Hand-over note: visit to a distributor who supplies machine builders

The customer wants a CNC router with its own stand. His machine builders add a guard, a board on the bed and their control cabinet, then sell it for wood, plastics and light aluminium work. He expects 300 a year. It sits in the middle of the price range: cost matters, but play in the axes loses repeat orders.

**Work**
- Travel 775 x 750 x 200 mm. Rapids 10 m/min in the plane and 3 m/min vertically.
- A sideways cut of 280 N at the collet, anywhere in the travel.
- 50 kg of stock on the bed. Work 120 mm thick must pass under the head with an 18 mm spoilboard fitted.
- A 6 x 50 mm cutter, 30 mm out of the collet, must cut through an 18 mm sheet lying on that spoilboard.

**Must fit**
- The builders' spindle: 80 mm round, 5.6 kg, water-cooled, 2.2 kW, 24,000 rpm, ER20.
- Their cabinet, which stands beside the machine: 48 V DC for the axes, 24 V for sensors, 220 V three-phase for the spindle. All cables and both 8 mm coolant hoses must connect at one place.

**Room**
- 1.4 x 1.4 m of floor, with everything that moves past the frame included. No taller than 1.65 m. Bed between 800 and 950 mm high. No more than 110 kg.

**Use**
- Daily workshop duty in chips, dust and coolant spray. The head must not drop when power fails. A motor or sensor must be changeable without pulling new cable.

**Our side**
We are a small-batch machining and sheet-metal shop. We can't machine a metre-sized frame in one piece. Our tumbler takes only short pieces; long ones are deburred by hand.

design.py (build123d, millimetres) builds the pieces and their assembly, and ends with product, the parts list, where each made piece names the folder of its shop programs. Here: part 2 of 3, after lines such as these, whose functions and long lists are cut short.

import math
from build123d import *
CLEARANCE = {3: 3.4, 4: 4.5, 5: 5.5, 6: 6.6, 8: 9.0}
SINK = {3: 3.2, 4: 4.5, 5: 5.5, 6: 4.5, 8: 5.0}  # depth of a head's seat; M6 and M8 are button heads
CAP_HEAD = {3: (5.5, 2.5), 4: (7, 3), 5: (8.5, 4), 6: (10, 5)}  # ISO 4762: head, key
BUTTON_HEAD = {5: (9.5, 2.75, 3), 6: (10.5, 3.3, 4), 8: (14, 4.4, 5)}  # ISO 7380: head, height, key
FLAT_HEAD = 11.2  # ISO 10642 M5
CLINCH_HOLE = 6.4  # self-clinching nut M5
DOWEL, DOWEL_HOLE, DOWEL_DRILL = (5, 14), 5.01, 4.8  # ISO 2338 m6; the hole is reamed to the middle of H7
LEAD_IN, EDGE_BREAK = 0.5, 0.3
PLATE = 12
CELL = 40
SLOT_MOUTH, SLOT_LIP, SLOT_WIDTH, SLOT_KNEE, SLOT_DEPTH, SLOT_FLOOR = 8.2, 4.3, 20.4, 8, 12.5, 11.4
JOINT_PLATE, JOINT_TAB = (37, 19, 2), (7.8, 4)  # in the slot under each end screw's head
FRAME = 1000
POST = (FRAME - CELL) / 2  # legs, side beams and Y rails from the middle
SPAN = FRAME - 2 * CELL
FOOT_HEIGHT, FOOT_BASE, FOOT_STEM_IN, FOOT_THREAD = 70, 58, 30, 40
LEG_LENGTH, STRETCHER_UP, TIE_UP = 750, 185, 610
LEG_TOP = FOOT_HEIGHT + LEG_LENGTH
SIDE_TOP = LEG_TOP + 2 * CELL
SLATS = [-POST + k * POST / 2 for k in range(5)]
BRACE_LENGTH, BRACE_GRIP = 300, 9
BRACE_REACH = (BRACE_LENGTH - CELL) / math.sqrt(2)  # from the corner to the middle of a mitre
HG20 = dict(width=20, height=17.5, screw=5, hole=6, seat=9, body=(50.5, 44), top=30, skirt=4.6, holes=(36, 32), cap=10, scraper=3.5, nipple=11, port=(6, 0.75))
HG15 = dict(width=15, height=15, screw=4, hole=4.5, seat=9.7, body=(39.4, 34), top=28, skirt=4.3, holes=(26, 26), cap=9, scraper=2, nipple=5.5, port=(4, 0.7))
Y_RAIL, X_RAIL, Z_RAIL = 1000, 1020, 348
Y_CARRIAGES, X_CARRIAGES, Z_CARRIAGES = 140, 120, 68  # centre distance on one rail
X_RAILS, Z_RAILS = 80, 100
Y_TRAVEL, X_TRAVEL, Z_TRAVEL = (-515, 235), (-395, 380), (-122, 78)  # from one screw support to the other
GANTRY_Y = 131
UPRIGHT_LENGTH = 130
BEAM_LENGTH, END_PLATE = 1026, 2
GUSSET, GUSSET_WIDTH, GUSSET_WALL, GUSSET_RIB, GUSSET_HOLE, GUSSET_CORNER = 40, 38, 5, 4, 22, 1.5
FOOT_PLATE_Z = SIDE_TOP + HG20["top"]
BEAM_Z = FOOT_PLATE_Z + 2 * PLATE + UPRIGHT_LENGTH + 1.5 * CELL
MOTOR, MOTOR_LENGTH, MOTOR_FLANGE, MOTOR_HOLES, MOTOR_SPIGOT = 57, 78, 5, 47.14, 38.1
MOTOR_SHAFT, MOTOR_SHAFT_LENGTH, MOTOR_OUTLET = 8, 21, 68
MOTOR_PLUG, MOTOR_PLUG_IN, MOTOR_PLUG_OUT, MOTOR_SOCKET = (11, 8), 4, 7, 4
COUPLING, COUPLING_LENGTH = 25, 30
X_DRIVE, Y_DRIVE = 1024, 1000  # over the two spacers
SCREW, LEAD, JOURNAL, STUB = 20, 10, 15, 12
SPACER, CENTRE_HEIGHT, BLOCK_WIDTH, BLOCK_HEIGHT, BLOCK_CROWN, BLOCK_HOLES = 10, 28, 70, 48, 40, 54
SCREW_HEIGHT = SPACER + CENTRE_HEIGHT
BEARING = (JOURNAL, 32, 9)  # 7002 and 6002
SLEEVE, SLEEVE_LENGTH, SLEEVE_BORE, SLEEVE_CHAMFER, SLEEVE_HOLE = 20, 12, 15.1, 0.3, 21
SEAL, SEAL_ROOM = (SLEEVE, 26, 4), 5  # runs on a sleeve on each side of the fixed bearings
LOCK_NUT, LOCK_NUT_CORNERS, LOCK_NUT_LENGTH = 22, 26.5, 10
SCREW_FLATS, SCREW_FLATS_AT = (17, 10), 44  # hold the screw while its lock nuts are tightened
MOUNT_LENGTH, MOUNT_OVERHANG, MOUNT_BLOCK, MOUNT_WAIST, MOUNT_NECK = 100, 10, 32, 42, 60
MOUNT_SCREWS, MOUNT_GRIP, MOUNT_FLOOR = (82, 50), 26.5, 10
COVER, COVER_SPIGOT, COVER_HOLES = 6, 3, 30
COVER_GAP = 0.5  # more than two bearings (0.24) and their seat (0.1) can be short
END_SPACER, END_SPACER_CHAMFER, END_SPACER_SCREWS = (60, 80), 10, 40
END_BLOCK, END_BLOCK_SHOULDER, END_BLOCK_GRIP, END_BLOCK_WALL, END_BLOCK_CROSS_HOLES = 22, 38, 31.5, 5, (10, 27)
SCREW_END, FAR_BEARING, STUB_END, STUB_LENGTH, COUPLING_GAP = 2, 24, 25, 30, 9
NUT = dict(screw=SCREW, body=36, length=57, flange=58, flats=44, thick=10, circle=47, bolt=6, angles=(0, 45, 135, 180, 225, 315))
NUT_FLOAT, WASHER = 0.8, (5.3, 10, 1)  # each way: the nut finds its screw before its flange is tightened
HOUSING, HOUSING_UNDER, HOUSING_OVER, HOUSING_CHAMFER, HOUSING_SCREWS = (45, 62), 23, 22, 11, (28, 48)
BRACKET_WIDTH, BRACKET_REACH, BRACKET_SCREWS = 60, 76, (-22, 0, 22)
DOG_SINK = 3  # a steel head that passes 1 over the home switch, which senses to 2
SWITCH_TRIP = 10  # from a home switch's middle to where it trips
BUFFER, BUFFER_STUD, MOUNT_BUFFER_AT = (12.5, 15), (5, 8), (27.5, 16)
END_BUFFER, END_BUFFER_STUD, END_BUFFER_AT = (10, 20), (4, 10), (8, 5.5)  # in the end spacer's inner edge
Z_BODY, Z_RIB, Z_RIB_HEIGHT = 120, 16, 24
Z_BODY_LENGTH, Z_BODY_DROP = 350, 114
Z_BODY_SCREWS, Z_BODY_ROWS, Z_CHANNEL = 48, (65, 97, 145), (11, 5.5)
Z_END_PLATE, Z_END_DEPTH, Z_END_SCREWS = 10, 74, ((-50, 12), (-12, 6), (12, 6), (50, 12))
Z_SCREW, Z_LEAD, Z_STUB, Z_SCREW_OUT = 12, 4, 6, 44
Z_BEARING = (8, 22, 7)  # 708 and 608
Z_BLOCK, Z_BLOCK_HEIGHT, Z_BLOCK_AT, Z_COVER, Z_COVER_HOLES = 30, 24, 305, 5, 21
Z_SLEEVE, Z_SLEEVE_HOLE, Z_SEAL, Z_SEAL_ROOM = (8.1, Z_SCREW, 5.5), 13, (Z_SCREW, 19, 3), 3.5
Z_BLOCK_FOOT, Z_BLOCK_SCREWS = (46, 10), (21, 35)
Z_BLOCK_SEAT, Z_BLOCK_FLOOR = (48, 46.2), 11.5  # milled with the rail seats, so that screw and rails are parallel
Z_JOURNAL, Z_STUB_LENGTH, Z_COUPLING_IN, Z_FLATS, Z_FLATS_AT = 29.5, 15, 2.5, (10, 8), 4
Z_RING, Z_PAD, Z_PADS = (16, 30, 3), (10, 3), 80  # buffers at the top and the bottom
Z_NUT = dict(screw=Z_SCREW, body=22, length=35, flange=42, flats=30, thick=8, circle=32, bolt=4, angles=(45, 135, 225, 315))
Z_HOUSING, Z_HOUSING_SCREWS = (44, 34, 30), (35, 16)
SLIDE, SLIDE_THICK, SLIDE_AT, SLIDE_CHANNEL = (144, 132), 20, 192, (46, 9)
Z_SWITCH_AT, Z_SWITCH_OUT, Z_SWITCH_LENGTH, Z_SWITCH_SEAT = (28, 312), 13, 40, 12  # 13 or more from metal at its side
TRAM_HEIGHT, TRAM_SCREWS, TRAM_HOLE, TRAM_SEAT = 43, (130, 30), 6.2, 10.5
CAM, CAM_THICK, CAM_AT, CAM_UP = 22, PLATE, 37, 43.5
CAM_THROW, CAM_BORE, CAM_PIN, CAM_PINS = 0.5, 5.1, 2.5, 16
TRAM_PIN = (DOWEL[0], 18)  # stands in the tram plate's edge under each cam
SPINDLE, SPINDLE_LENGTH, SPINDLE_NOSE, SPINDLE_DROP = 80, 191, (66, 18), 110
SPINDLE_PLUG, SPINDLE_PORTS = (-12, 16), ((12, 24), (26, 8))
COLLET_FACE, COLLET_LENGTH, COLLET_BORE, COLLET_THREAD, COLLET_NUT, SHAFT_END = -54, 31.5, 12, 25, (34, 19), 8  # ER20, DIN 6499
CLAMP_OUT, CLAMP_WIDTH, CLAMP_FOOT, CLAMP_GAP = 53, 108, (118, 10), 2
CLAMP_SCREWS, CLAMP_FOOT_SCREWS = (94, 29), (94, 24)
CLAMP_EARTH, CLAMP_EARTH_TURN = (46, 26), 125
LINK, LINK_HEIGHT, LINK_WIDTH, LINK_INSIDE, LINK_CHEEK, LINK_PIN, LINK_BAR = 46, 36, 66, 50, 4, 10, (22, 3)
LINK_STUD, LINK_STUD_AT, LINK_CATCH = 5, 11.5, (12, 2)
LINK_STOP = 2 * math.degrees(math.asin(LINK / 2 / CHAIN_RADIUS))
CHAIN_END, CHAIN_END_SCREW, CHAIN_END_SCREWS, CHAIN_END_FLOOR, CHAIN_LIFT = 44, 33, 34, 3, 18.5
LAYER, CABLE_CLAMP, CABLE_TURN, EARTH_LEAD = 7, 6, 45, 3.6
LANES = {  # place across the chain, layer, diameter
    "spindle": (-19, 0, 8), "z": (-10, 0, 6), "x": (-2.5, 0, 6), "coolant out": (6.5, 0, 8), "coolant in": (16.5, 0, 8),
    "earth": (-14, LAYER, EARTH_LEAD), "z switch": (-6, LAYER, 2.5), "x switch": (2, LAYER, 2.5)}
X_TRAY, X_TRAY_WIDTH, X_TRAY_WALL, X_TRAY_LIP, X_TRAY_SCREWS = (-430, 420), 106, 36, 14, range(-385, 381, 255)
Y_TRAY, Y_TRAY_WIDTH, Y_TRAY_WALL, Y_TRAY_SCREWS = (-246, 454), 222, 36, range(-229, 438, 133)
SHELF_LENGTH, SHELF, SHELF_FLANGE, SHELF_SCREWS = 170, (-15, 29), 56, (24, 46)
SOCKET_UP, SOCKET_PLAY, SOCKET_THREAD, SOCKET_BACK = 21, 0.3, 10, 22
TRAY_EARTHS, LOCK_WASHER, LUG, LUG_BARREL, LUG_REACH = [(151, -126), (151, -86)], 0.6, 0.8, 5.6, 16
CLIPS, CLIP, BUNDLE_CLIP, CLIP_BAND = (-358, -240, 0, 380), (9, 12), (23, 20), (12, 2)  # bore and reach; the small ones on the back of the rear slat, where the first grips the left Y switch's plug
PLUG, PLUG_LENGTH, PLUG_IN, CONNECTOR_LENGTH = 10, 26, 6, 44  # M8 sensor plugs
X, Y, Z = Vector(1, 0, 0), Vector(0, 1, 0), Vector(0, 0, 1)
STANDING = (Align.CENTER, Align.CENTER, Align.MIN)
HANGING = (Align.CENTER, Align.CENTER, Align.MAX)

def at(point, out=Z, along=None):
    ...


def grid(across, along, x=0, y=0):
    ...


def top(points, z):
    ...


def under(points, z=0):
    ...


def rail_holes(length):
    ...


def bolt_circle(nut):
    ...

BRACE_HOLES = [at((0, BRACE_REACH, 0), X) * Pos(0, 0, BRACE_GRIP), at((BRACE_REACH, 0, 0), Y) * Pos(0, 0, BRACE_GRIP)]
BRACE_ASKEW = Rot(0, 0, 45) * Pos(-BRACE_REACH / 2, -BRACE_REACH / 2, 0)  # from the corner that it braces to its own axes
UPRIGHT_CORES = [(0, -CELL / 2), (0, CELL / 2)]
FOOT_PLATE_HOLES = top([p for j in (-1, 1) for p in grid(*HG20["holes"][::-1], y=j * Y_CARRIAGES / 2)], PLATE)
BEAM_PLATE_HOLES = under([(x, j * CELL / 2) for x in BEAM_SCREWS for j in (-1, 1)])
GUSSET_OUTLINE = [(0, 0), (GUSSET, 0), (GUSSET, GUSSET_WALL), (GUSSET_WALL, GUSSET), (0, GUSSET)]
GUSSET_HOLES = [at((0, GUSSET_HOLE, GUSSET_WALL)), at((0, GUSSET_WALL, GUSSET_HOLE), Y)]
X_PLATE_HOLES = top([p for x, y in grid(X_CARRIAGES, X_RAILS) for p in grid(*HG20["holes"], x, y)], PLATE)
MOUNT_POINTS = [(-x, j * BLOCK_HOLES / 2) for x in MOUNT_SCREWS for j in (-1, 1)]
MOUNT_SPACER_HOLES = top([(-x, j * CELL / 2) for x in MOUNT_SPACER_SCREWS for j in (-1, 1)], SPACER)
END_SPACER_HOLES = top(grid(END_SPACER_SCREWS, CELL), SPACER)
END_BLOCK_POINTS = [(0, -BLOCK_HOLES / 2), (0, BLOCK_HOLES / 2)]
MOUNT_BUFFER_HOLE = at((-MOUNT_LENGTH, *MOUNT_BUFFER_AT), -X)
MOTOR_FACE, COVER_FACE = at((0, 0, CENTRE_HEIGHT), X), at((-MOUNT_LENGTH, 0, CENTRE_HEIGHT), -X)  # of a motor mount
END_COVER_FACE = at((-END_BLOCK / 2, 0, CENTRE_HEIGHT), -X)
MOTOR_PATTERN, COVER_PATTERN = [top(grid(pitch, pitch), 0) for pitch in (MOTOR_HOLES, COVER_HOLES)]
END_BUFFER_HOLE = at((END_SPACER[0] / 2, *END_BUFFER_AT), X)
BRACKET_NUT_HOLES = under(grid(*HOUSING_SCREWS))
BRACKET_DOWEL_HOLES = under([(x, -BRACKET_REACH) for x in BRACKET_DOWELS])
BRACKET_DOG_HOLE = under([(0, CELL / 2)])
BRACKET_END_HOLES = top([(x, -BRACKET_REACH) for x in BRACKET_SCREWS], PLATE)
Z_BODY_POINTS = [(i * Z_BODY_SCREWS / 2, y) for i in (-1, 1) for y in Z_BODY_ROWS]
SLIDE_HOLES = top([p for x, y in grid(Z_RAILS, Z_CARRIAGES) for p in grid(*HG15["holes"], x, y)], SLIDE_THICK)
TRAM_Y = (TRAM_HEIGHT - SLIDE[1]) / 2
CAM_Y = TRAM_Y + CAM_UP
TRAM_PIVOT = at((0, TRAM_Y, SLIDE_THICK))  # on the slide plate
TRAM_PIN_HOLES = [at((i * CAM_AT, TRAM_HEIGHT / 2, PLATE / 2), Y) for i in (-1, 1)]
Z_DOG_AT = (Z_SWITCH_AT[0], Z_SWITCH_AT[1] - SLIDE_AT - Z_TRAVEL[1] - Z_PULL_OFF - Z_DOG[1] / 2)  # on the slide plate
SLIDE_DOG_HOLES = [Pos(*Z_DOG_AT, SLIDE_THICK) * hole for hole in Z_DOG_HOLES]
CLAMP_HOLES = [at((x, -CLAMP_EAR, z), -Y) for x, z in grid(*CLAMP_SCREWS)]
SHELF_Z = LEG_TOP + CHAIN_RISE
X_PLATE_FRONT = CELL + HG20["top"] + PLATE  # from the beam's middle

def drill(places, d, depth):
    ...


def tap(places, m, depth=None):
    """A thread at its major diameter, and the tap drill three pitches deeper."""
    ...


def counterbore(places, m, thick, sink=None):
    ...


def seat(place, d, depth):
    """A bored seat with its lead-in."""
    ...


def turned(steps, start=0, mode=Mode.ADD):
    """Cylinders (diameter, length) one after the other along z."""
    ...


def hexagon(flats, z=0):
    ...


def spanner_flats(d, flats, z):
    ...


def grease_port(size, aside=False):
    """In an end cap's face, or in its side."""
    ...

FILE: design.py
def make_end_block():
    """BK15 centre height and hole spacing; the bearing's outer ring floats 1.5 or more each way in the bore."""
    with BuildPart() as part:
        Box(END_BLOCK, BLOCK_WIDTH, END_BLOCK_SHOULDER, align=STANDING)
        Box(END_BLOCK, BLOCK_CROWN, BLOCK_HEIGHT, align=STANDING)
        seat(END_COVER_FACE, BEARING[1], END_BLOCK - END_BLOCK_WALL)
        drill([END_COVER_FACE], SLEEVE_HOLE, END_BLOCK)
        tap([END_COVER_FACE * hole for hole in COVER_PATTERN], 3)
        counterbore(top(END_BLOCK_POINTS, END_BLOCK_SHOULDER), 6, END_BLOCK_SHOULDER, END_BLOCK_SHOULDER - END_BLOCK_GRIP)
        drill([at((END_BLOCK / 2, y, z), X) for _, y in END_BLOCK_POINTS for z in END_BLOCK_CROSS_HOLES], CLEARANCE[4], END_BLOCK)
    return part.part


# ---------------------------------------------------------------- bought: screws, bearings, motors
FIXED_BEARINGS = COVER_SPIGOT - MOUNT_LENGTH  # from the motor's face
LOCK_THREAD = LOCK_NUT_LENGTH + 3
Z_BEARINGS = Z_BLOCK_AT - Z_BLOCK_HEIGHT / 2 + Z_COVER
Z_SHOULDER = Z_BEARINGS - Z_SLEEVE[2]
Z_LOCK_NUT = Z_BEARINGS + 2 * Z_BEARING[2] + Z_SLEEVE[2]
Z_MOTOR_FACE = Z_BODY_LENGTH + Z_END_PLATE


def make_ball_screw(span):
    """Along z, with the motor's face at 0."""
    far, shoulder = -span - MOUNT_OVERHANG, FIXED_BEARINGS - SLEEVE_LENGTH
    thread_from = far + FAR_BEARING + BEARING[2]
    with BuildPart() as part:  # the ball track is left out
        turned([(JOURNAL, thread_from - far - SCREW_END), (SCREW, shoulder - thread_from), (JOURNAL, -STUB_END - STUB_LENGTH - shoulder), (STUB, STUB_LENGTH)], far + SCREW_END)
        ends = part.edges().filter_by(GeomType.CIRCLE).sort_by(Axis.Z)
        chamfer([ends[0], ends[-1]], LEAD_IN)
        spanner_flats(SCREW, SCREW_FLATS, far + SCREW_FLATS_AT)
    return part.part


def make_z_ball_screw():
    """Its lower journal is ground to k5."""
    with BuildPart() as part:  # the ball track is left out
        turned([(Z_BEARING[0] + 0.005, Z_BEARING[2]), (Z_SCREW, Z_SHOULDER), (Z_BEARING[0], Z_JOURNAL), (Z_STUB, Z_STUB_LENGTH)], -Z_BEARING[2])
        ends = part.edges().filter_by(GeomType.CIRCLE).sort_by(Axis.Z)
        chamfer([ends[0], ends[-1]], LEAD_IN)
        spanner_flats(Z_SCREW, Z_FLATS, Z_FLATS_AT)
    return part.part


def make_ball_nut(nut):
    """The flange stands on z = 0."""
    with BuildPart() as part:
        turned([(nut["flange"], nut["thick"])])
        Box(nut["flange"], nut["flats"], 2 * nut["thick"], mode=Mode.INTERSECT)
        Cylinder(nut["body"] / 2 - 0.02, nut["length"] - nut["thick"], align=HANGING)
        face = top([(0, 0)], nut["thick"])
        drill(face, nut["screw"] + 0.1, nut["length"])
        drill(face, nut["screw"] * 1.35, 1)  # wiper
        drill(top(bolt_circle(nut), nut["thick"]), CLEARANCE[nut["bolt"]], nut["thick"])
    return part.part


def make_ring(bearing, outer, angular=False):
    """An angular-contact bearing has its back, the outer ring's wide face, at the top."""
    bore, outside, width = bearing
    parting = bore + 0.32 * (outside - bore)
    with BuildPart() as part:  # balls and cage count with the outer ring
        turned([(outside if outer else parting, width)])
        turned([(parting + 0.1 if outer else bore, width)], mode=Mode.SUBTRACT)
        if outer:  # the seals lie below the faces
            drill([at((0, 0, 0), -Z)], outside - (0.1 if angular else 0.2) * (outside - bore), 0.3)
            drill([at((0, 0, width))], outside - (0.35 if angular else 0.2) * (outside - bore), 0.3)
    return part.part


def make_seal(size):
    """A sealing ring with one lip, which presses on its sleeve."""
    shaft, outside, width = size[0] / 2 - 0.1, size[1] / 2, size[2]
    with BuildPart() as part:
        with BuildSketch(Plane.XZ):
            Polygon((shaft + 0.8, 0), (outside, 0), (outside, width), (outside - 1, width), (outside - 1, 1), (shaft + 1.4, 1), (shaft + 0.8, width - 0.5), (shaft, width - 0.5), (shaft, width - 1), align=None)
        revolve(axis=Axis.Z)
    return part.part


def make_washer(bore, outside, thick):
    with BuildPart() as part:
        turned([(outside, thick)])
        turned([(bore, thick)], mode=Mode.SUBTRACT)
    return part.part


def make_buffer(size, stud):
    with BuildPart() as part:
        turned([stud, size], -stud[1])
        fillet(part.edges().sort_by(Axis.Z)[-1], 1)
    return part.part


def make_pad():
    with BuildPart() as part:
        turned([Z_PAD], -Z_PAD[1])
    return part.part


def make_lock_nut():
    with BuildPart() as part:
        Box(LOCK_NUT, LOCK_NUT, LOCK_NUT_LENGTH, align=STANDING)
        turned([(LOCK_NUT_CORNERS, LOCK_NUT_LENGTH)], mode=Mode.INTERSECT)
        turned([(JOURNAL, LOCK_NUT_LENGTH)], mode=Mode.SUBTRACT)
    return part.part


def make_coupling(stub):
    """A beam coupling with a slit clamp hub at each end; the motor's end is at z = 0."""
    with BuildPart() as part:
        Cylinder(COUPLING / 2, COUPLING_LENGTH, align=HANGING)
        drill([Location()], MOTOR_SHAFT, COUPLING_LENGTH / 2)
        drill(under([(0, 0)], -COUPLING_LENGTH), stub, COUPLING_LENGTH / 2)
        for k, z in enumerate((-10, -13, -17, -20)):
            with Locations(Pos(0, 0, z) * Rot(0, 0, 180 * k) * Pos(0, COUPLING / 4 + 1)):
                Box(COUPLING, COUPLING / 2, 0.8, mode=Mode.SUBTRACT)
        for z in (-5, 5 - COUPLING_LENGTH):
            with Locations((0, COUPLING / 4, z)):
                Box(1, COUPLING / 2, 10, mode=Mode.SUBTRACT)
            drill([at((COUPLING / 2, 8.5, z), X)], 5.6, 8)
    return part.part


MOTOR_MOUTH = at((0, -MOTOR / 2 - MOTOR_SOCKET, MOTOR_OUTLET), -Y)


def keyed_mouth():
    """The outline of a motor's plug; one cut corner keys it."""
    with BuildSketch() as sketch:
        Rectangle(*MOTOR_PLUG)
        chamfer(sketch.vertices().group_by(Axis.X)[0].sort_by(Axis.Y)[0], 2)
    return sketch.sketch


def make_motor_plug():
    with BuildPart() as part:
        extrude(keyed_mouth(), -MOTOR_PLUG_IN)
        Box(MOTOR_PLUG[0] + 3, MOTOR_PLUG[1] + 3, MOTOR_PLUG_OUT, align=STANDING)
        drill(top([(0, 0)], MOTOR_PLUG_OUT), 6.05, 4)
    return part.part


def make_motor(length=MOTOR_LENGTH):
    """The case stands on z = 0; its socket faces -y. A brake is drawn as part of the case."""
    with BuildPart() as part:
        with BuildSketch():
            RectangleRounded(MOTOR, MOTOR, 3)
        extrude(amount=length)
        with BuildSketch(Plane.XY.offset(MOTOR_FLANGE)):
            with Locations(*grid(MOTOR + 1, MOTOR + 1)):
                RectangleRounded(20, 20, 4)
        extrude(amount=length, mode=Mode.SUBTRACT)
        Cylinder(MOTOR_SPIGOT / 2, 1.6, align=HANGING)
        with Locations((0, -MOTOR / 2, MOTOR_OUTLET)):
            Box(MOTOR_PLUG[0] + 3, 2 * MOTOR_SOCKET, MOTOR_PLUG[1] + 4)
        extrude(MOTOR_MOUTH * keyed_mouth(), -MOTOR_PLUG_IN - 0.5, mode=Mode.SUBTRACT)
        turned([(MOTOR_SHAFT + 0.1, 13.6), (35, 54), (MOTOR_SHAFT + 0.1, 9)], -1.6, Mode.SUBTRACT)
        drill(top(grid(MOTOR_HOLES, MOTOR_HOLES), MOTOR_FLANGE), 5, MOTOR_FLANGE)
    return part.part


def make_motor_rotor():
    with BuildPart() as part:
        turned([(MOTOR_SHAFT, MOTOR_SHAFT_LENGTH + 12.1), (34.6, 53.8), (MOTOR_SHAFT, 8)], -MOTOR_SHAFT_LENGTH)
        with Locations((0, -MOTOR_SHAFT / 2, -MOTOR_SHAFT_LENGTH)):
            Box(MOTOR_SHAFT, 1, 15, align=STANDING, mode=Mode.SUBTRACT)
    return part.part


def make_spindle():
    """The shell stands on z = 0, with the nose cap below it, and its four-pole plug and hose ports on top."""
    nose, nose_length = SPINDLE_NOSE
    with BuildPart() as part:
        turned([(nose, nose_length), (SPINDLE, SPINDLE_LENGTH)], -nose_length)
        chamfer(part.edges().filter_by(GeomType.CIRCLE).filter_by(lambda e: e.radius > nose / 2 or e.center().Z < 0), 1)
        with Locations((*SPINDLE_PLUG, SPINDLE_LENGTH)):
            Box(21, 21, 22, align=STANDING)
            Cylinder(9.5, 36, align=STANDING)
        with Locations(*top(SPINDLE_PORTS, SPINDLE_LENGTH)):
            Cylinder(6, 3, align=STANDING)
        turned([(22.1, 58), (42, 110), (17.1, 25)], -nose_length, Mode.SUBTRACT)
        drill(under(grid(37, 37), -nose_length), 4.2, 5)
    return part.part


def collet_taper(z):
    """A point of the 8 degree ER20 taper, by its height over the collet's face."""
    return 10 - (z - SHAFT_END) * math.tan(math.radians(8)), z


COLLET_NOSE = [(7.5, 0), (9.5, 3.5)]


def make_spindle_rotor():
    """Shaft and rotor, from the collet's face."""
    with BuildPart() as part:
        turned([(COLLET_THREAD, COLLET_NUT[1] - SHAFT_END), (22, 75.1), (41.4, 109.8), (17, 24)], SHAFT_END)
        with Locations((0, 0, COLLET_NUT[1] + 2)), GridLocations(0, 22, 1, 2):  # flats for a 19 spanner
            Box(COLLET_THREAD, 3, 12, align=STANDING, mode=Mode.SUBTRACT)
        with BuildSketch(Plane.XZ):
            Polygon((0, SHAFT_END), collet_taper(SHAFT_END), collet_taper(COLLET_LENGTH + 3), (0, COLLET_LENGTH + 3), align=None)
        revolve(axis=Axis.Z, mode=Mode.SUBTRACT)
    return part.part


def make_collet():
    with BuildPart() as part:
        with BuildSketch(Plane.XZ):
            Polygon((COLLET_BORE / 2, 0), *COLLET_NOSE, (9.5, 4.5), (8, 4.5), (8, 7), collet_taper(7), collet_taper(COLLET_LENGTH), (COLLET_BORE / 2, COLLET_LENGTH), align=None)
        revolve(axis=Axis.Z)
        for k in range(4):  # slit from each end in turn
            with Locations(Rot(0, 0, 45 * k) * Pos(0, 0, k % 2 * 6)):
                Box(COLLET_THREAD, 0.6, COLLET_LENGTH - 6, align=STANDING, mode=Mode.SUBTRACT)
    return part.part


def make_collet_nut():
    d, length = COLLET_NUT
    with BuildPart() as part:
        extrude(hexagon(30), SHAFT_END)
        turned([(d - 1, SHAFT_END)], mode=Mode.INTERSECT)
        turned([(d, length - SHAFT_END)], SHAFT_END)
        with BuildSketch(Plane.XZ):
            Polygon((0, 0), *COLLET_NOSE, (COLLET_THREAD / 2, COLLET_NOSE[1][1]), (COLLET_THREAD / 2, length), (0, length), align=None)
        revolve(axis=Axis.Z, mode=Mode.SUBTRACT)
    return part.part


# ---------------------------------------------------------------- bought: drag chain, x toward the moving end, z outward of the bend
CHEEK_FACE, LINK_EYE = LINK_WIDTH / 2 - LINK_CHEEK, 3
CHEEK_IN, CHEEK_OUT = Plane.XZ.offset(LINK_INSIDE / 2), Plane.XZ.offset(CHEEK_FACE)
INNER_CHEEK = CHEEK_FACE - LINK_INSIDE / 2 - 0.2


def chain_eye(x):
    """The eye for the next link's pin, and two arcs in which its studs stop it at straight and at the chain's radius."""
    play = math.degrees(0.2 / LINK_STUD_AT)
    with BuildSketch(CHEEK_OUT) as sketch:
        with Locations((x, 0)):
            Circle(LINK_PIN / 2 + 0.2)
            for start in (90, 270):
                SlotArc(Edge.make_circle(LINK_STUD_AT, start_angle=start - LINK_STOP + play, end_angle=start - play), LINK_STUD + 0.4)
    return sketch.sketch


def make_chain_link():
    """Both cheeks and the bar on the outside of the bend."""
    r = LINK_HEIGHT / 2
    with BuildPart() as part:
        with BuildSketch(CHEEK_OUT):
            Polygon((7, r), (7, 0), (11, -r), (LINK, -r), (LINK, r), align=None)
            Circle(r + 0.4, mode=Mode.SUBTRACT)
            with Locations((LINK, 0)):
                Circle(r)
        extrude(amount=LINK_CHEEK)
        extrude(chain_eye(LINK), LINK_EYE, dir=-Y, mode=Mode.SUBTRACT)
        with BuildSketch(CHEEK_IN):
            Circle(r)
            Rectangle(LINK - r - 1, LINK_HEIGHT, align=(Align.MIN, Align.CENTER))
        extrude(amount=INNER_CHEEK)
        with BuildSketch(CHEEK_IN):
            Circle(LINK_PIN / 2)
            with GridLocations(0, 2 * LINK_STUD_AT, 1, 2):
                Circle(LINK_STUD / 2)
            with Locations((LINK / 2, 0)):
                Rectangle(LINK - LINK_HEIGHT - 2, LINK_HEIGHT)
        extrude(amount=INNER_CHEEK + LINK_EYE)
        with Locations((LINK / 2, 0, r)):
            Box(LINK_BAR[0], LINK_INSIDE / 2, LINK_BAR[1], align=(Align.CENTER, Align.MAX, Align.MAX))
        with Locations((LINK / 2 - 2, 0, -r)):
            Box(LINK_CATCH[0], LINK_INSIDE + 2 * LINK_CATCH[1], LINK_BAR[1], align=STANDING, mode=Mode.SUBTRACT)
        mirror(about=Plane.XZ)
    return part.part


def make_chain_bar():
    """It snaps into the cheeks on the inside of the bend, and comes off to lay the cables in."""
    with BuildPart() as part:  # the catches are drawn as plain tongues
        with Locations((LINK / 2, 0, -LINK_HEIGHT / 2)):
            Box(LINK_BAR[0], LINK_INSIDE, LINK_BAR[1], align=STANDING)
            with Locations((-2, 0)):
                Box(LINK_CATCH[0], LINK_INSIDE + 2 * LINK_CATCH[1], LINK_BAR[1], align=STANDING)
    return part.part

def make_chain_end(moving):
    """An end bracket, about its pin; its floor lies toward +x and -z. The moving one has the pins and pivots freely, the fixed one has the eyes."""
    r = LINK_HEIGHT / 2
    floor_from = CHAIN_END_SCREW - 10
    with BuildPart() as part:
        with BuildSketch(CHEEK_IN if moving else CHEEK_OUT):
            Circle(r)
            Polygon((0, -r), (floor_from, -CHAIN_LIFT), (CHAIN_END, -CHAIN_LIFT), (CHAIN_END, 2), (r * math.sin(0.35), r * math.cos(0.35)), align=None)
        extrude(amount=INNER_CHEEK if moving else LINK_CHEEK)
        if moving:
            with BuildSketch(CHEEK_IN):
                Circle(LINK_PIN / 2)
            extrude(amount=INNER_CHEEK + LINK_EYE)
        else:
            extrude(chain_eye(0), LINK_EYE, dir=-Y, mode=Mode.SUBTRACT)
        with Locations((floor_from, 0, -CHAIN_LIFT)):
            Box(CHAIN_END - floor_from, LINK_WIDTH / 2 - LINK_CHEEK * moving - 1, CHAIN_END_FLOOR, align=(Align.MIN, Align.MAX, Align.MIN))
        drill(under([(CHAIN_END_SCREW, -CHAIN_END_SCREWS / 2)], -CHAIN_LIFT), CLEARANCE[5], CHAIN_END_FLOOR)
        mirror(about=Plane.XZ)
    return part.part


def make_cable_clamp():
    """The strain relief of an end bracket."""
    with BuildPart() as part:  # a comb with a tie round each cable, drawn as one block
        with Locations((0, 0, CHAIN_END_FLOOR - CHAIN_LIFT)):
            Box(CABLE_CLAMP, LINK_INSIDE, CHAIN_LIFT + LAYER + 1, align=STANDING)
        for across, layer, d in LANES.values():
            drill([at((CABLE_CLAMP / 2, across, z), X) for z in {layer, -layer}], d + 0.05, CABLE_CLAMP)
    return part.part


def make_cable_clip(bore, reach):
    """DIN 3016, about its screw."""
    width, thick = CLIP_BAND
    with BuildPart() as part:
        with BuildSketch(Plane.YZ):
            with Locations((-width / 2, 0)):
                Rectangle(reach + width / 2, thick, align=(Align.MIN, Align.MIN))
            with Locations((reach, bore / 2 + thick)):
                Circle(bore / 2 + thick - 0.2)
                Circle(bore / 2 - 0.05, mode=Mode.SUBTRACT)
        extrude(amount=width / 2, both=True)
        drill(top([(0, 0)], thick), CLEARANCE[5], thick)
    return part.part


# ---------------------------------------------------------------- bought: feet, brackets, switches, sockets, fasteners
SLOT_NUT_TOP, SLOT_NUT_BOTTOM, SLOT_SWITCH = 1.5, 10.5, 30


def make_foot():
    with BuildPart() as part:
        with BuildSketch(Plane.XZ):
            Polygon((0, 0), (FOOT_BASE / 2, 0), (FOOT_BASE / 2, 8), (9, 21), (4, 21), (4, FOOT_HEIGHT + FOOT_STEM_IN), (0, FOOT_HEIGHT + FOOT_STEM_IN), align=None)
        revolve(axis=Axis.Z)
        extrude(hexagon(14, 21), 7)
    return part.part


def make_gusset():
    with BuildPart() as part:
        with BuildSketch(Plane.YZ):
            Polygon(*GUSSET_OUTLINE, align=None)
        extrude(amount=GUSSET_WIDTH / 2, both=True)
        with BuildSketch(Plane.XY.offset(GUSSET_WALL)):
            with Locations((0, GUSSET_WALL + GUSSET)):
                RectangleRounded(GUSSET_WIDTH - 2 * GUSSET_RIB, 2 * GUSSET, GUSSET_CORNER)
        extrude(amount=GUSSET, mode=Mode.SUBTRACT)
        drill(GUSSET_HOLES, CLEARANCE[6], GUSSET_WALL)
    return part.part


def make_slot_nut(m, length=16, rise=SLOT_NUT_TOP):
    """Along x, under the profile's face at z = 0."""
    half = [(3.9, -rise), (3.9, -SLOT_LIP), (8, -SLOT_LIP), (8, -SLOT_KNEE), (5.5, -SLOT_NUT_BOTTOM)]
    with BuildPart() as part:
        with BuildSketch(Plane.YZ):
            Polygon(*[(-y, z) for y, z in half], *half[::-1], align=None)
        extrude(amount=length / 2, both=True)
        drill([Location()], m, SLOT_DEPTH)
    return part.part


def make_joint_plate():
    """Along the slot, about the member's end at z = 0. It spreads the screw's load on the lips, and its tabs key the member against turning."""
    (length, _, thick), (tab, tab_in) = JOINT_PLATE, JOINT_TAB
    with BuildPart() as part:  # the teeth that bite through the anodising are left out
        with Locations((0, 0, SLOT_LIP)):
            Box(*JOINT_PLATE, align=STANDING)
            with GridLocations(length - thick, 0, 2, 1):
                Box(thick, tab, SLOT_LIP + tab_in, align=HANGING)
        drill(top([(0, 0)], SLOT_LIP + thick), 8.4, thick)
    return part.part


def make_barrel_switch():
    """From its sensing face to its M8 socket."""
    with BuildPart() as part:
        turned([(8, Z_SWITCH_LENGTH)])
    return part.part


def make_switch_plug():
    """Screwed on the Z switch's end at z = 0."""
    with BuildPart() as part:  # pins and key are left out
        turned([(PLUG, PLUG_LENGTH - 8), (6, 8)], -PLUG_IN)
        drill([at((0, 0, -PLUG_IN), -Z)], 8, PLUG_IN + 1)
        drill(top([(0, 0)], PLUG_LENGTH - PLUG_IN), 2.55, 8)
    return part.part


def make_switch_connector():
    """In a switch's lead, about its middle."""
    with BuildPart() as part:  # a keyed plug screwed into its socket, drawn as one
        turned([(5.5, 7), (PLUG - 2, 10), (PLUG - 1, 10), (PLUG - 2, 10), (5.5, 7)], -CONNECTOR_LENGTH / 2)
        drill([at((0, 0, k * CONNECTOR_LENGTH / 2), Z * k) for k in (-1, 1)], 2.55, 8)
    return part.part


def make_socket(d, bore=0):
    """A panel fitting; its flange stands on z = 0. Sockets have a keyed mouth and a back shell that grips the cable, hose bulkheads a through bore."""
    with BuildPart() as part:
        turned([(d - 2, SOCKET_BACK - SOCKET_THREAD), (d, SOCKET_THREAD), (d + 3, 2), (d, 8)], -SOCKET_BACK)
        drill(top([(0, 0)], 10), bore or d - 3, SOCKET_BACK + 10 if bore else 8)
        drill(under([(0, 0)], -SOCKET_BACK), bore or d - 5, 6)
        if not bore:
            with Locations((0, d / 2 - 1.5, 2)):
                Box(2, 2, 8, align=STANDING)
            with Locations(*top(grid(5, 5), 2)):
                Cylinder(0.9, 6, align=STANDING)
    return part.part


def make_nut(d, flats, thick):
    with BuildPart() as part:
        extrude(hexagon(flats), thick)
        turned([(d, thick)], mode=Mode.SUBTRACT)
    return part.part


def make_dowel(size):
    with BuildPart() as part:
        turned([size])
        chamfer(part.edges().filter_by(GeomType.CIRCLE), LEAD_IN)
    return part.part


def make_lock_washer():
    """DIN 6797 A, for M5; the teeth bite through the anodising."""
    with BuildPart() as part:
        turned([(10, LOCK_WASHER)])
        turned([(5.3, LOCK_WASHER)], mode=Mode.SUBTRACT)
        with PolarLocations(5, 8):
            Box(2, 1.4, LOCK_WASHER, align=STANDING, mode=Mode.SUBTRACT)
    return part.part


def make_earth_lug():
    """DIN 46237, 5 - 2.5; the barrel points along x."""
    with BuildPart() as part:
        turned([(10, LUG)])
        Box(LUG_REACH, LUG_BARREL - 1, LUG, align=(Align.MIN, Align.CENTER, Align.MIN))
        mouth = at((LUG_REACH, 0, LUG_BARREL / 2), X)
        with Locations(mouth):
            Cylinder(LUG_BARREL / 2 - 0.1, 6, align=HANGING)
        drill([mouth], EARTH_LEAD + 0.05, 6)
        turned([(5.3, LUG)], mode=Mode.SUBTRACT)
    return part.part


def make_clinch_nut():
    with BuildPart() as part:
        turned([(CLINCH_HOLE, 0.9), (8.7, 2)], -0.9)
        turned([(5, 2.9)], -0.9, Mode.SUBTRACT)
    return part.part


def make_cap_screw(m, length):
    head, key = CAP_HEAD[m]
    with BuildPart() as part:
        turned([(m, length), (head, m)], -length)
        chamfer(part.edges().sort_by(Axis.Z)[-1], m / 12)
        extrude(hexagon(key, m), -0.55 * m, mode=Mode.SUBTRACT)
    return part.part


def make_button_screw(m, length):
    head, height, key = BUTTON_HEAD[m]
    with BuildPart() as part:
        with BuildSketch(Plane.XZ):
            with BuildLine():
                Polyline((0.6 * key, height), (0, height), (0, -length), (m / 2, -length), (m / 2, 0), (head / 2, 0), (head / 2, 0.15 * height))
                RadiusArc((head / 2, 0.15 * height), (0.6 * key, height), -0.6 * head)
            make_face()
        revolve(axis=Axis.Z)
        extrude(hexagon(key, height), -0.6 * height, mode=Mode.SUBTRACT)
    return part.part


def make_flat_screw(length):
    with BuildPart() as part:
        Cylinder(2.5, length, align=HANGING)
        Cone(2.5, FLAT_HEAD / 2, FLAT_HEAD / 2 - 2.5, align=HANGING)
        extrude(hexagon(3), -2, mode=Mode.SUBTRACT)
    return part.part


def make_set_screw(length):
    with BuildPart() as part:
        Cylinder(2.5, length, align=HANGING)
        extrude(hexagon(2.5), -3, mode=Mode.SUBTRACT)
    return part.part


# ---------------------------------------------------------------- the machine, in the order in which it goes together
PLACES, BODIES, ORDER, JOINS, JOINTS, COUPLES, DRIVES, LOOPS, STOPS, CHAINS, LUGS = {}, {"frame": []}, [], [], [], [], [], [], [], {}, {}


def rounded(vector):
    return [round(v, 4) + 0.0 for v in vector]


def way(place, direction=Z):
    return rounded((place * Pos(direction)).position - place.position)


def spot(place, x=0, y=0, z=0):
    return rounded((place * Pos(x, y, z)).position)


def copies(piece, body, places):
    known = PLACES.setdefault(piece, [])
    names = [f"{piece}-{len(known) + k + 1}" for k in range(len(places))]
    known += places
    BODIES.setdefault(body, []).extend(names)
    return names


def put(steps, piece, body, places, comes=Z, travel=60):
    """Copies that come in along an axis of their own; those that come the same way share a step."""
    names, ways = copies(piece, body, places), {}
    for name, place in zip(names, places):
        ways.setdefault(tuple(way(place, comes)), []).append(name)
    steps += [{"put": batch, "from": list(direction), "travel": travel} for direction, batch in ways.items()]
    return names


def put_unit(steps, names, direction, travel=60):
    steps.append({"put": names, "from": rounded(direction), "travel": travel})


def put_group(steps, name, inner, direction, travel):
    steps += [{"group": name, "steps": inner}, {"put": ["@" + name], "from": rounded(direction), "travel": travel}]


def screws(steps, piece, body, frame, holes, rise=0):
    return put(steps, piece, body, [frame * hole * Pos(0, 0, rise) for hole in holes], travel=70)


def slot_nuts(steps, m, body, places, travel, earthing=False):
    return put(steps, "Earth slot nut M5" if earthing else f"Slot nut M{m}", body, places, X, travel)


def end_screws(steps, places):
    """The fastening sets at a profile's ends; a place's x runs along the slot that takes it."""
    put(steps, "Joint plate", "frame", places)
    screws(steps, "Button screw M8x20, thread lock", "frame", Location(), places, SLOT_LIP + JOINT_PLATE[2])


def seal(steps, piece, body, housing, floor):
    """Pressed to the floor of its seat, with its lip toward the bearings."""
    JOINS.append([*put(steps, piece, body, [floor], travel=30), housing, "press"])


def bearing(steps, kind, body, turning, place, comes=Z, travel=40):
    rings = copies(f"{kind} outer ring", body, [place]) + copies(f"{kind} inner ring", turning, [place])
    put_unit(steps, rings, way(place, comes), travel)
    return rings


def bearing_pair(steps, kind, body, turning, place, width, travel):
    """Back to back. Their rings are ground so that the lock nut, closing the inner ones, sets the preload."""
    bearing(steps, kind, body, turning, place, Z, travel)
    bearing(steps, kind, body, turning, place * at((0, 0, 2 * width), -Z), -Z, travel)


def guide(kind, size, rail, length, fixed, moving, centre, pitch, screw, nuts=True, aside=0):
    """A rail with its screws, and two carriages that are run on from its end. Their grease nipples point apart; aside: the first one's is in its side port."""
    holes = [Pos(x, 0, 0) for x in rail_holes(length)]
    if nuts:
        slot_nuts(ORDER, size["screw"], fixed, [rail * hole for hole in holes], length + 20)
    put(ORDER, f"{kind} rail", fixed, [rail])
    screws(ORDER, screw, fixed, rail, holes, size["seat"])
    for k in (-1, 1):
        place = rail * Pos(centre + k * pitch / 2, 0, 0) * Rot(0, 0, 180 * (k < 0 and not aside))
        sideways, carriage = aside and k < 0, f"Carriage {size['width']}"
        back, front = [place * Rot(0, 0, turn) * Pos((size["body"][0] + size["cap"]) / 2, 0, 0) for turn in (180, 0)]
        front *= Rot(0, 0, 180 * (sideways and aside < 0))
        unit = copies(carriage, moving, [place]) + copies(f"{carriage} end cap", moving, [back]) + copies(f"{carriage} {'side-port' if sideways else 'end'} cap", moving, [front])
        unit += copies(f"Grease nipple {size['width']}", moving, [front * grease_port(size, sideways) * Pos(0, 0, 0 if sideways else size["scraper"])])
        put_unit(ORDER, unit, way(rail, X), length)


def member(name, piece, place, direction, travel, nut_face=None, clips=()):
    """A cross member with its end screws started, slid along the slots that take their heads."""
    steps = []
    put(steps, piece, "frame", [place])
    if nut_face:
        slot_nuts(steps, 6, "frame", [place * at(nut_face * CELL / 2 + Z * k * (SPAN / 2 - BRACE_REACH), nut_face, Z * k) for k in (-1, 1)], BRACE_LENGTH)
    if clips:
        slot_nuts(steps, 5, "frame", [place * at((CELL / 2, 0, along), X, Z) for along in clips], SPAN)
    end_screws(steps, [at(spot(place, z=k * SPAN / 2), Vector(way(place, Z * k)), direction) for k in (-1, 1)])
    put_group(ORDER, name, steps, direction, travel)


def build_stand():
    put(ORDER, "Side beam", "frame", [at((i * POST, 0, LEG_TOP + CELL), -Y) for i in (-1, 1)], Y)
    for k, y in enumerate(reversed(SLATS)):
        member(f"slat {k + 1}", "Bed slat", at((0, y, LEG_TOP + CELL / 2), X), -Y, y + FRAME / 2 + CELL, -Y if abs(y) == POST else None, CLIPS if y == POST else ())
    slot_nuts(ORDER, 5, "frame", [at((POST, y, LEG_TOP), -Z, -Y) for y in Y_TRAY_SCREWS], FRAME, earthing=True)
    corners = [(i, j) for i in (-1, 1) for j in (-1, 1)]
    for k, (i, j) in enumerate(corners):
        steps, leg = [], Pos(i * POST, j * POST, FOOT_HEIGHT)
        put(steps, "Leg", "frame", [leg])
        end_screws(steps, [leg * at((0, 0, LEG_LENGTH), Z, Y)])
        put_group(ORDER, f"leg {k + 1}", steps, Y * j, 60)
    tie_z = FOOT_HEIGHT + TIE_UP
    for i, side in ((-1, "left"), (1, "right")):
        member(f"{side} tie", "Side tie", at((i * POST, 0, tie_z), -Y), -Z, TIE_UP + CELL, -Y)
    knees = [at((i * SPAN / 2, j * POST, LEG_TOP), Y * -i, X * -i) for i, j in corners]
    knees += [at((i * POST, j * SPAN / 2, tie_z - CELL / 2), X * j, Y * -j) for i, j in corners]
    slot_nuts(ORDER, 6, "frame", [knee * at((0, BRACE_REACH, 0), X, Y) for knee in knees], LEG_LENGTH)
    for j, side in ((-1, "front"), (1, "rear")):
        member(f"{side} stretcher", "Stretcher", at((0, j * POST, FOOT_HEIGHT + STRETCHER_UP), X), -Z, STRETCHER_UP + CELL)
    for knee in knees:
        put(ORDER, "Brace", "frame", [knee * BRACE_ASKEW.inverse()], Y)
        screws(ORDER, "Button screw M6x20", "frame", knee, BRACE_HOLES)
    put(ORDER, "Levelling foot", "frame", [Pos(i * POST, j * POST, 0) for i, j in corners], -Z)


def build_gantry():
    for i, side in ((-1, "left"), (1, "right")):
        guide("Y", HG20, at((i * POST, 0, SIDE_TOP), Z, -Y), Y_RAIL, "frame", "gantry", -GANTRY_Y, Y_CARRIAGES, "Cap screw M5x20")
        foot, steps = at((i * POST, GANTRY_Y, FOOT_PLATE_Z), Z, X * -i), []
        post = foot * Pos(0, 0, PLATE)
        head = post * Pos(0, 0, UPRIGHT_LENGTH)
        put(steps, "Upright", "gantry", [post])
        slot_nuts(steps, 6, "gantry", [post * at((0, j * CELL, GUSSET_HOLE), Y * j, Z) for j in (-1, 1)], UPRIGHT_LENGTH)
        if i > 0:
            slot_nuts(steps, 5, "gantry", [at((FRAME / 2, GANTRY_Y + CELL / 2, SHELF_Z - drop), X, Z) for drop in SHELF_SCREWS], UPRIGHT_LENGTH, earthing=True)
        put(steps, "Foot plate", "gantry", [foot], -Z)
        screws(steps, "Button screw M8x20, thread lock", "gantry", foot, under(UPRIGHT_CORES), -SINK[8])
        put(steps, "Beam plate", "gantry", [head])
        screws(steps, "Button screw M8x20, thread lock", "gantry", head, top(UPRIGHT_CORES, PLATE), -SINK[8])
        put_group(ORDER, f"{side} post", steps, Z, 60)
        screws(ORDER, "Cap screw M5x12", "gantry", foot, FOOT_PLATE_HOLES, -SINK[5])
        gussets = [post * Rot(0, 0, turn) * Pos(0, CELL, 0) for turn in (0, 180)]
        put(ORDER, "Gusset", "gantry", gussets, Y)
        screws(ORDER, "Button screw M6x16", "gantry", Location(), [gusset * hole for gusset in gussets for hole in GUSSET_HOLES])
    beam = at((0, GANTRY_Y, BEAM_Z), X)
    put(ORDER, "Gantry beam", "gantry", [beam], Y)
    for head in PLACES["Beam plate"]:
        slot_nuts(ORDER, 6, "gantry", [head * at(hole.position + Z * PLATE, -Z, -X) for hole in BEAM_PLATE_HOLES], 120)
        screws(ORDER, "Button screw M6x16", "gantry", head, BEAM_PLATE_HOLES, -SINK[6])
    slot_nuts(ORDER, 5, "gantry", [at((x, GANTRY_Y + CELL, BEAM_Z), Y) for x in X_TRAY_SCREWS], BEAM_LENGTH, earthing=True)
    for k in (-1, 1):
        guide("X", HG20, at((0, GANTRY_Y - CELL, BEAM_Z + k * X_RAILS / 2), -Y, -X), X_RAIL, "gantry", "carriage", 0, X_CARRIAGES, "Cap screw M5x20")
    plate = at((0, GANTRY_Y - X_PLATE_FRONT + PLATE, BEAM_Z), -Y)
    put(ORDER, "X plate", "carriage", [plate])
    screws(ORDER, "Cap screw M5x12", "carriage", plate, X_PLATE_HOLES, -SINK[5])


def motor_and_screw(name, axis, face, fixed, turning, screw, nut, coupling, lead, speed):
    """The stepper on its seat, and the joint of the screw that it turns; 90% through the screw.
    At 48 V it gives 1.4 N m holding, about 1.05 at cutting feeds (300 rpm; a 280 N cut on X asks 0.67) and 0.7 at 1000 rpm (a rapid asks 0.3)."""
    kind = "Z stepper" if name == "z" else "Stepper"  # the Z motor has a brake
    case, rotor = copies(f"{kind} motor", fixed, [face]) + copies(f"{kind} rotor", turning, [face])
    put_unit(ORDER, [case, rotor], way(face))
    screws(ORDER, "Cap screw M4x12", fixed, face, top(grid(MOTOR_HOLES, MOTOR_HOLES), MOTOR_FLANGE))
    plug, = put(ORDER, "Motor plug", fixed, [face * MOTOR_MOUTH], travel=20)
    JOINS.extend([[coupling, screw, "clamp"], [coupling, rotor, "clamp"], [plug, case, "press"]])
    JOINTS.append({"name": f"{name} screw", "type": "hinge", "on": fixed, "moves": turning, "at": spot(face, z=-MOTOR_SHAFT_LENGTH / 4), "axis": way(face)})
    COUPLES.append({"follows": f"{name} screw", "drive": axis, "ratio": -360 / lead, "between": [screw, nut], "unit": True})
    thrust = 0.9 * 2000 * math.pi / lead
    DRIVES.append({"joint": axis, "by": [case, rotor], "rated": round(0.7 * thrust, -1), "peak": round(1.4 * thrust, -1), "speed": speed})


def build_drive(name, axis, frame, span, nut_at, travel, side, clock, fixed, moving):
    """One X or Y drive. frame: on the beam's face at the motor's end. side: the way, across the beam, from the carriages to the screw."""
    turning, steps = f"{name} screw", []
    face = frame * at((MOUNT_OVERHANG, 0, SCREW_HEIGHT), X)
    far, far_z = frame * Pos(END_SPACER[0] / 2 - span, 0, 0), -span - MOUNT_OVERHANG
    switch = frame * Pos(nut_at + travel[1] + SWITCH_TRIP, side * CELL / 2, 0)
    put(ORDER, "Home switch", fixed, [switch], X, 250)  # it slides in the slot to set its trip point
    screws(ORDER, "Set screw M5x10", fixed, switch, [Location()], 10 - SLOT_DEPTH)
    for piece, place, holes, turn in (("Mount spacer", frame, MOUNT_SPACER_HOLES, 0), ("End spacer", far, END_SPACER_HOLES, 180)):
        slot_nuts(ORDER, 6, fixed, [place * hole * Pos(0, 0, -SPACER) * Rot(0, 0, turn) for hole in holes], 100)
        put(ORDER, piece, fixed, [place])
        screws(ORDER, "Button screw M6x16", fixed, place, holes, -SINK[6])
    far_buffer, = put(ORDER, "End buffer", fixed, [far * END_BUFFER_HOLE], travel=20)
    flange = frame * at((nut_at - HOUSING[0] / 2, 0, SCREW_HEIGHT), -X, -Y)
    bracket = frame * Pos(nut_at, 0, SCREW_HEIGHT - HOUSING_UNDER - PLATE) * Rot(0, 0, 90 - 90 * side)
    mount, block = frame * Pos(MOUNT_OVERHANG, 0, SPACER), far * Pos(0, 0, SPACER)
    screw, nut = copies(f"{axis.upper()} ball screw", turning, [face]) + copies(f"{axis.upper()} ball nut", moving, [flange])
    put_unit(steps, [screw, nut], way(frame))
    housing, = put(steps, "Nut housing", moving, [flange], -Z, span / 2 + 50)
    screws(steps, "Washer M5", moving, flange, top(bolt_circle(NUT), NUT["thick"]))
    screws(steps, "Cap screw M5x20", moving, flange, top(bolt_circle(NUT), NUT["thick"]), WASHER[2])
    arm, = put(steps, "Nut bracket", moving, [bracket], -Z)
    screws(steps, "Cap screw M5x16", moving, bracket, BRACKET_NUT_HOLES, -SINK[5])
    screws(steps, "Switch dog, thread lock", moving, bracket, BRACKET_DOG_HOLE, -DOG_SINK)
    put(steps, "Bearing sleeve", turning, [face * Pos(0, 0, FIXED_BEARINGS - SLEEVE_LENGTH)], Z, 100)
    supplied, lid, cover = [], [], mount * COVER_FACE * Pos(0, 0, COVER_GAP)  # both supports come with their bearings, seals and covers fitted
    seal(supplied, "Shaft seal", fixed, *put(supplied, "Motor mount", fixed, [mount]), face * at((0, 0, FIXED_BEARINGS + 2 * BEARING[2] + SEAL_ROOM), -Z))
    bearing_pair(supplied, "Bearing 7002", fixed, turning, face * at((0, 0, FIXED_BEARINGS + 2 * BEARING[2]), -Z), BEARING[2], 40)
    seal(lid, "Shaft seal", fixed, *put(lid, "Bearing cover", fixed, [cover]), face * Pos(0, 0, FIXED_BEARINGS - SEAL_ROOM))
    put_group(supplied, f"{name} cover", lid, way(cover), 30)
    screws(supplied, "Cap screw M3x12", fixed, cover, COVER_PATTERN, COVER - SINK[3])
    home_buffer, = put(supplied, "Buffer", fixed, [mount * MOUNT_BUFFER_HOLE], travel=20)
    put_group(steps, f"{name} mount", supplied, way(face), 120)
    put(steps, "Bearing sleeve", turning, [face * Pos(0, 0, FIXED_BEARINGS + 2 * BEARING[2])], Z, 100)
    put(steps, "Lock nut M15", turning, [face * Pos(0, 0, FIXED_BEARINGS + 2 * BEARING[2] + SLEEVE_LENGTH)], Z, 100)
    supplied, cover = [], block * END_COVER_FACE
    put(supplied, "End block", fixed, [block], -X)
    bearing(supplied, "Bearing 6002", fixed, turning, face * Pos(0, 0, far_z + FAR_BEARING), -Z)
    put(supplied, "Bearing cover", fixed, [cover])
    screws(supplied, "Cap screw M3x12", fixed, cover, COVER_PATTERN, COVER - SINK[3])
    put_group(steps, f"{name} end block", supplied, way(cover), 60)
    STOPS.append({"joint": axis, "at": END_SPACER[0] + END_BUFFER[1] + BRACKET_WIDTH / 2 - span - nut_at, "between": [arm, far_buffer]})
    STOPS.append({"joint": axis, "at": MOUNT_OVERHANG - MOUNT_LENGTH - BUFFER[1] - HOUSING[0] / 2 - nut_at, "between": [housing, home_buffer]})
    put(steps, "Bearing sleeve", turning, [face * Pos(0, 0, far_z + FAR_BEARING - SLEEVE_LENGTH)], -Z)
    put(steps, "Lock nut M15", turning, [face * Pos(0, 0, far_z + FAR_BEARING - SLEEVE_LENGTH - LOCK_NUT_LENGTH)], -Z)
    put(ORDER, "Dowel", moving, [bracket * hole * Pos(0, 0, -DOWEL[1] / 2) for hole in BRACKET_DOWEL_HOLES], -Z, 20)
    put_group(ORDER, f"{name} drive", steps, way(frame), 80)
    screws(ORDER, "Cap screw M5x16", moving, bracket, BRACKET_END_HOLES, -SINK[5])
    screws(ORDER, "Cap screw M6x35", fixed, mount, top(MOUNT_POINTS, MOUNT_GRIP))
    screws(ORDER, "Cap screw M6x40", fixed, block, top(END_BLOCK_POINTS, END_BLOCK_GRIP))
    coupling, = put(ORDER, "Coupling", turning, [face * Pos(0, 0, -COUPLING_GAP)])
    motor_and_screw(name, axis, face * Rot(0, 0, clock), fixed, turning, screw, nut, coupling, LEAD, 167)


def build_drives():
    for i, name, clock in ((-1, "y left", 0), (1, "y right", -90)):
        build_drive(name, "y", at((i * FRAME / 2, Y_DRIVE / 2, LEG_TOP + CELL), X * i), Y_DRIVE, GANTRY_Y - Y_DRIVE / 2, Y_TRAVEL, -i, clock, "frame", "gantry")
    build_drive("x", "x", at((X_DRIVE / 2, GANTRY_Y, BEAM_Z + 1.5 * CELL)), X_DRIVE, -X_DRIVE / 2, X_TRAVEL, 1, 90, "gantry", "carriage")
    plates = [at((i * BEAM_LENGTH / 2, GANTRY_Y, BEAM_Z), X * i) for i in (-1, 1)]
    JOINS.extend([plate, "Gantry beam-1", "press"] for plate in put(ORDER, "Beam end plate", "gantry", plates))


Z_UNIT = at((0, GANTRY_Y - X_PLATE_FRONT, BEAM_Z - Z_BODY_DROP), -Y)
SLIDE_PLACE = Z_UNIT * Pos(0, SLIDE_AT, Z_RIB_HEIGHT + HG15["top"])
TRAM_PLACE = SLIDE_PLACE * Pos(0, TRAM_Y, SLIDE_THICK)
CLAMP_PLACE = TRAM_PLACE * at((0, 0, PLATE + CLAMP_OUT), Y)
SPINDLE_PLACE = CLAMP_PLACE * Pos(0, 0, -SPINDLE_DROP)
COLLET_PLACE = SPINDLE_PLACE * Pos(0, 0, COLLET_FACE)
Z_SWITCH_PLACE = Z_UNIT * at((*Z_SWITCH_AT, Z_SWITCH_OUT), -Z)

def build_z_unit():
    put(ORDER, "Z body", "carriage", [Z_UNIT])
    screws(ORDER, "Cap screw M5x16", "carriage", Z_UNIT, top(Z_BODY_POINTS, PLATE), -Z_CHANNEL[1])
    put(ORDER, "Z home switch", "carriage", [Z_SWITCH_PLACE])
    put(ORDER, "Thin nut M8", "carriage", [Z_SWITCH_PLACE * Pos(0, 0, Z_SWITCH_OUT)])
    put(ORDER, "Z switch plug", "carriage", [Z_SWITCH_PLACE * Pos(0, 0, Z_SWITCH_LENGTH)], travel=20)
    for i in (-1, 1):
        rail = Z_UNIT * at((i * Z_RAILS / 2, Z_BODY_LENGTH / 2, Z_RIB_HEIGHT), Z, Y)
        guide("Z", HG15, rail, Z_RAIL, "carriage", "slide", SLIDE_AT - Z_BODY_LENGTH / 2, Z_CARRIAGES, "Cap screw M4x20", nuts=False, aside=-i)
    axis, block, steps = Z_UNIT * at((0, 0, Z_SCREW_OUT), Y), Z_UNIT * Pos(0, Z_BLOCK_AT, Z_BLOCK_FLOOR), []
    flange = axis * at((0, 0, SLIDE_AT - Z_HOUSING[2] / 2), -Z)
    screw, nut = copies("Z ball screw", "z screw", [axis]) + copies("Z ball nut", "slide", [flange])
    put_unit(steps, [screw, nut], -Y)
    housing, = put(steps, "Z nut housing", "slide", [flange], -Z, Z_BODY_LENGTH)
    screws(steps, "Cap screw M4x16", "slide", flange, top(bolt_circle(Z_NUT), Z_NUT["thick"]))
    ring, = put(steps, "Z buffer ring", "slide", [axis * Pos(0, 0, SLIDE_AT + Z_HOUSING[2] / 2)], Z, 150)
    put(steps, "Z bearing sleeve", "z screw", [axis * Pos(0, 0, Z_SHOULDER)])
    cover, inner = axis * at((0, 0, Z_BEARINGS), -Z), []
    lid, = put(steps, "Z bearing cover", "carriage", [cover], -Z)
    seal(steps, "Z shaft seal", "carriage", lid, axis * Pos(0, 0, Z_BEARINGS - Z_SEAL_ROOM))
    bearing_pair(steps, "Bearing 708", "carriage", "z screw", axis * Pos(0, 0, Z_BEARINGS), Z_BEARING[2], 60)
    seal(inner, "Z shaft seal", "carriage", *put(inner, "Z bearing block", "carriage", [block]), axis * at((0, 0, Z_BEARINGS + 2 * Z_BEARING[2] + Z_SEAL_ROOM), -Z))
    put_group(steps, "z block", inner, Z, 60)
    screws(steps, "Cap screw M3x12", "carriage", cover, top(grid(Z_COVER_HOLES, Z_COVER_HOLES), Z_COVER), -SINK[3])
    put(steps, "Z bearing sleeve", "z screw", [axis * Pos(0, 0, Z_LOCK_NUT - Z_SLEEVE[2])])
    put(steps, "Nut M8, thread lock", "z screw", [axis * Pos(0, 0, Z_LOCK_NUT) * Rot(0, 0, 30)])
    put_group(ORDER, "z drive", steps, -Y, 80)
    screws(ORDER, "Cap screw M4x20", "carriage", block, top(grid(*Z_BLOCK_SCREWS), Z_BLOCK_FOOT[1]))
    JOINS.append([bearing(ORDER, "Bearing 608", "carriage", "z screw", axis * Pos(0, 0, -Z_BEARING[2]), -Z)[1], screw, "press"])
    lower, upper = [Z_UNIT * at((0, y, 0), Y, -X) for y in (-Z_END_PLATE, Z_BODY_LENGTH)]
    floor, = put(ORDER, "Z bottom plate", "carriage", [lower], -Z)
    screws(ORDER, "Cap screw M5x12", "carriage", lower, under(Z_END_SCREWS), -SINK[5])
    under_slide = [(i * Z_PADS / 2, Z_RIB_HEIGHT + HG15["top"] + SLIDE_THICK / 2) for i in (-1, 1)]
    pads = put(ORDER, "Z buffer pad", "carriage", [lower * place for place in under(under_slide, Z_END_PLATE)], -Z, 20)
    JOINS.extend([[ring, housing, "glue"], *([pad, floor, "glue"] for pad in pads)])
    STOPS.append({"joint": "z", "at": SLIDE[1] / 2 + Z_PAD[1] - SLIDE_AT, "between": ["Slide plate-1", pads[0]]})
    STOPS.append({"joint": "z", "at": Z_BEARINGS - Z_COVER - Z_RING[2] - Z_HOUSING[2] / 2 - SLIDE_AT, "between": [ring, lid]})
    coupling, = put(ORDER, "Z coupling", "z screw", [axis * Pos(0, 0, Z_BODY_LENGTH + Z_COUPLING_IN)])
    put(ORDER, "Z top plate", "carriage", [upper])
    screws(ORDER, "Cap screw M5x12", "carriage", upper, top(Z_END_SCREWS, Z_END_PLATE), -SINK[5])
    motor_and_screw("z", "z", axis * Pos(0, 0, Z_MOTOR_FACE) * Rot(0, 0, 180), "carriage", "z screw", screw, nut, coupling, Z_LEAD, 50)


def earth_stud(name, body, place, lugs=1):
    """With two lugs, they point apart: the lead comes in by the first and goes on by the second."""
    LUGS[name] = [(body, place * Pos(0, 0, LOCK_WASHER + k * LUG) * Rot(0, 0, 180 * k)) for k in range(lugs)]
    put(ORDER, "Earth lock washer", body, [place], travel=20)
    for _, lug in LUGS[name]:
        put(ORDER, "Earth lug", body, [lug], travel=20)
    put(ORDER, "Earth stud", body, [place * Pos(0, 0, LOCK_WASHER + lugs * LUG)], travel=20)


def build_head():
    steps = []
    slide, = put(steps, "Slide plate", "slide", [SLIDE_PLACE])
    JOINS.append([*put(steps, "Dowel", "slide", [SLIDE_PLACE * TRAM_PIVOT * Pos(0, 0, -DOWEL[1] / 2)], travel=20), slide, "press"])
    put(steps, "Z dog", "slide", [SLIDE_PLACE * Pos(*Z_DOG_AT)], -Z)
    screws(steps, "Cap screw M4x20", "slide", SLIDE_PLACE, SLIDE_DOG_HOLES, -SINK[4])
    put_group(ORDER, "slide", steps, -Y, 80)
    screws(ORDER, "Cap screw M4x20", "slide", SLIDE_PLACE, SLIDE_HOLES, -SINK[4])
    screws(ORDER, "Cap screw M4x16", "slide", SLIDE_PLACE, top(grid(*Z_HOUSING_SCREWS), SLIDE_THICK), -SINK[4])
    steps = []
    plate, = put(steps, "Tram plate", "slide", [TRAM_PLACE])
    pins = [TRAM_PLACE * hole * Pos(0, 0, CAM_UP - (CAM + TRAM_HEIGHT) / 2 - TRAM_PIN[1]) for hole in TRAM_PIN_HOLES]
    JOINS.extend([pin, plate, "press"] for pin in put(steps, "Tram pin", "slide", pins, travel=20))
    base, = put(steps, "Clamp base", "slide", [CLAMP_PLACE], -Y)
    screws(steps, "Button screw M6x20", "slide", TRAM_PLACE, under(grid(*CLAMP_FOOT_SCREWS)), -SINK[6])
    put_group(ORDER, "spindle mount", steps, -Y, 60)
    screws(ORDER, "Cap screw M5x16", "slide", TRAM_PLACE, top(grid(*TRAM_SCREWS), PLATE), -SINK[5])
    cams = [SLIDE_PLACE * at((i * CAM_AT, CAM_Y, SLIDE_THICK), Z, X * -i) for i in (-1, 1)]
    put(ORDER, "Tram cam", "slide", cams)
    screws(ORDER, "Flat screw M5x20", "slide", Location(), [cam * Pos(CAM_THROW, 0, CAM_THICK) for cam in cams])
    earth_stud("clamp", "slide", CLAMP_PLACE * Pos(*CLAMP_EARTH, TRAM_HEIGHT / 2) * Rot(0, 0, CLAMP_EARTH_TURN))
    shell, rotor = copies("Spindle", "slide", [SPINDLE_PLACE]) + copies("Spindle rotor", "spindle", [COLLET_PLACE])
    put_unit(ORDER, [shell, rotor], -Y, 100)
    cap, = put(ORDER, "Clamp cap", "slide", [CLAMP_PLACE], -Y)
    screws(ORDER, "Cap screw M5x30", "slide", CLAMP_PLACE, CLAMP_HOLES, -SINK[5])
    put(ORDER, "Collet", "spindle", [COLLET_PLACE], -Z, 40)
    put(ORDER, "Collet nut", "spindle", [COLLET_PLACE], -Z, 40)
    JOINS.extend([[base, shell, "clamp"], [cap, shell, "clamp"]])
    DRIVES.append({"joint": "spindle", "by": [shell, rotor], "rated": 0.88, "peak": 1.3, "speed": 24000 * 6})


def sheet(piece, body, place, holes, nuts, comes, screw="Button screw M5x12, thread lock", travel=40):
    """A sheet with its clinch nuts. Toothed washers under its screws bond it to what carries it."""
    steps = []
    name, = put(steps, piece, body, [place])
    JOINS.extend([nut, name, "press"] for nut in put(steps, "Clinch nut M5", body, [place * p for p in nuts]))
    put_group(ORDER, piece.lower(), steps, comes, travel)
    screws(ORDER, "Earth lock washer", body, place, holes)
    screws(ORDER, screw, body, place, holes, LOCK_WASHER)
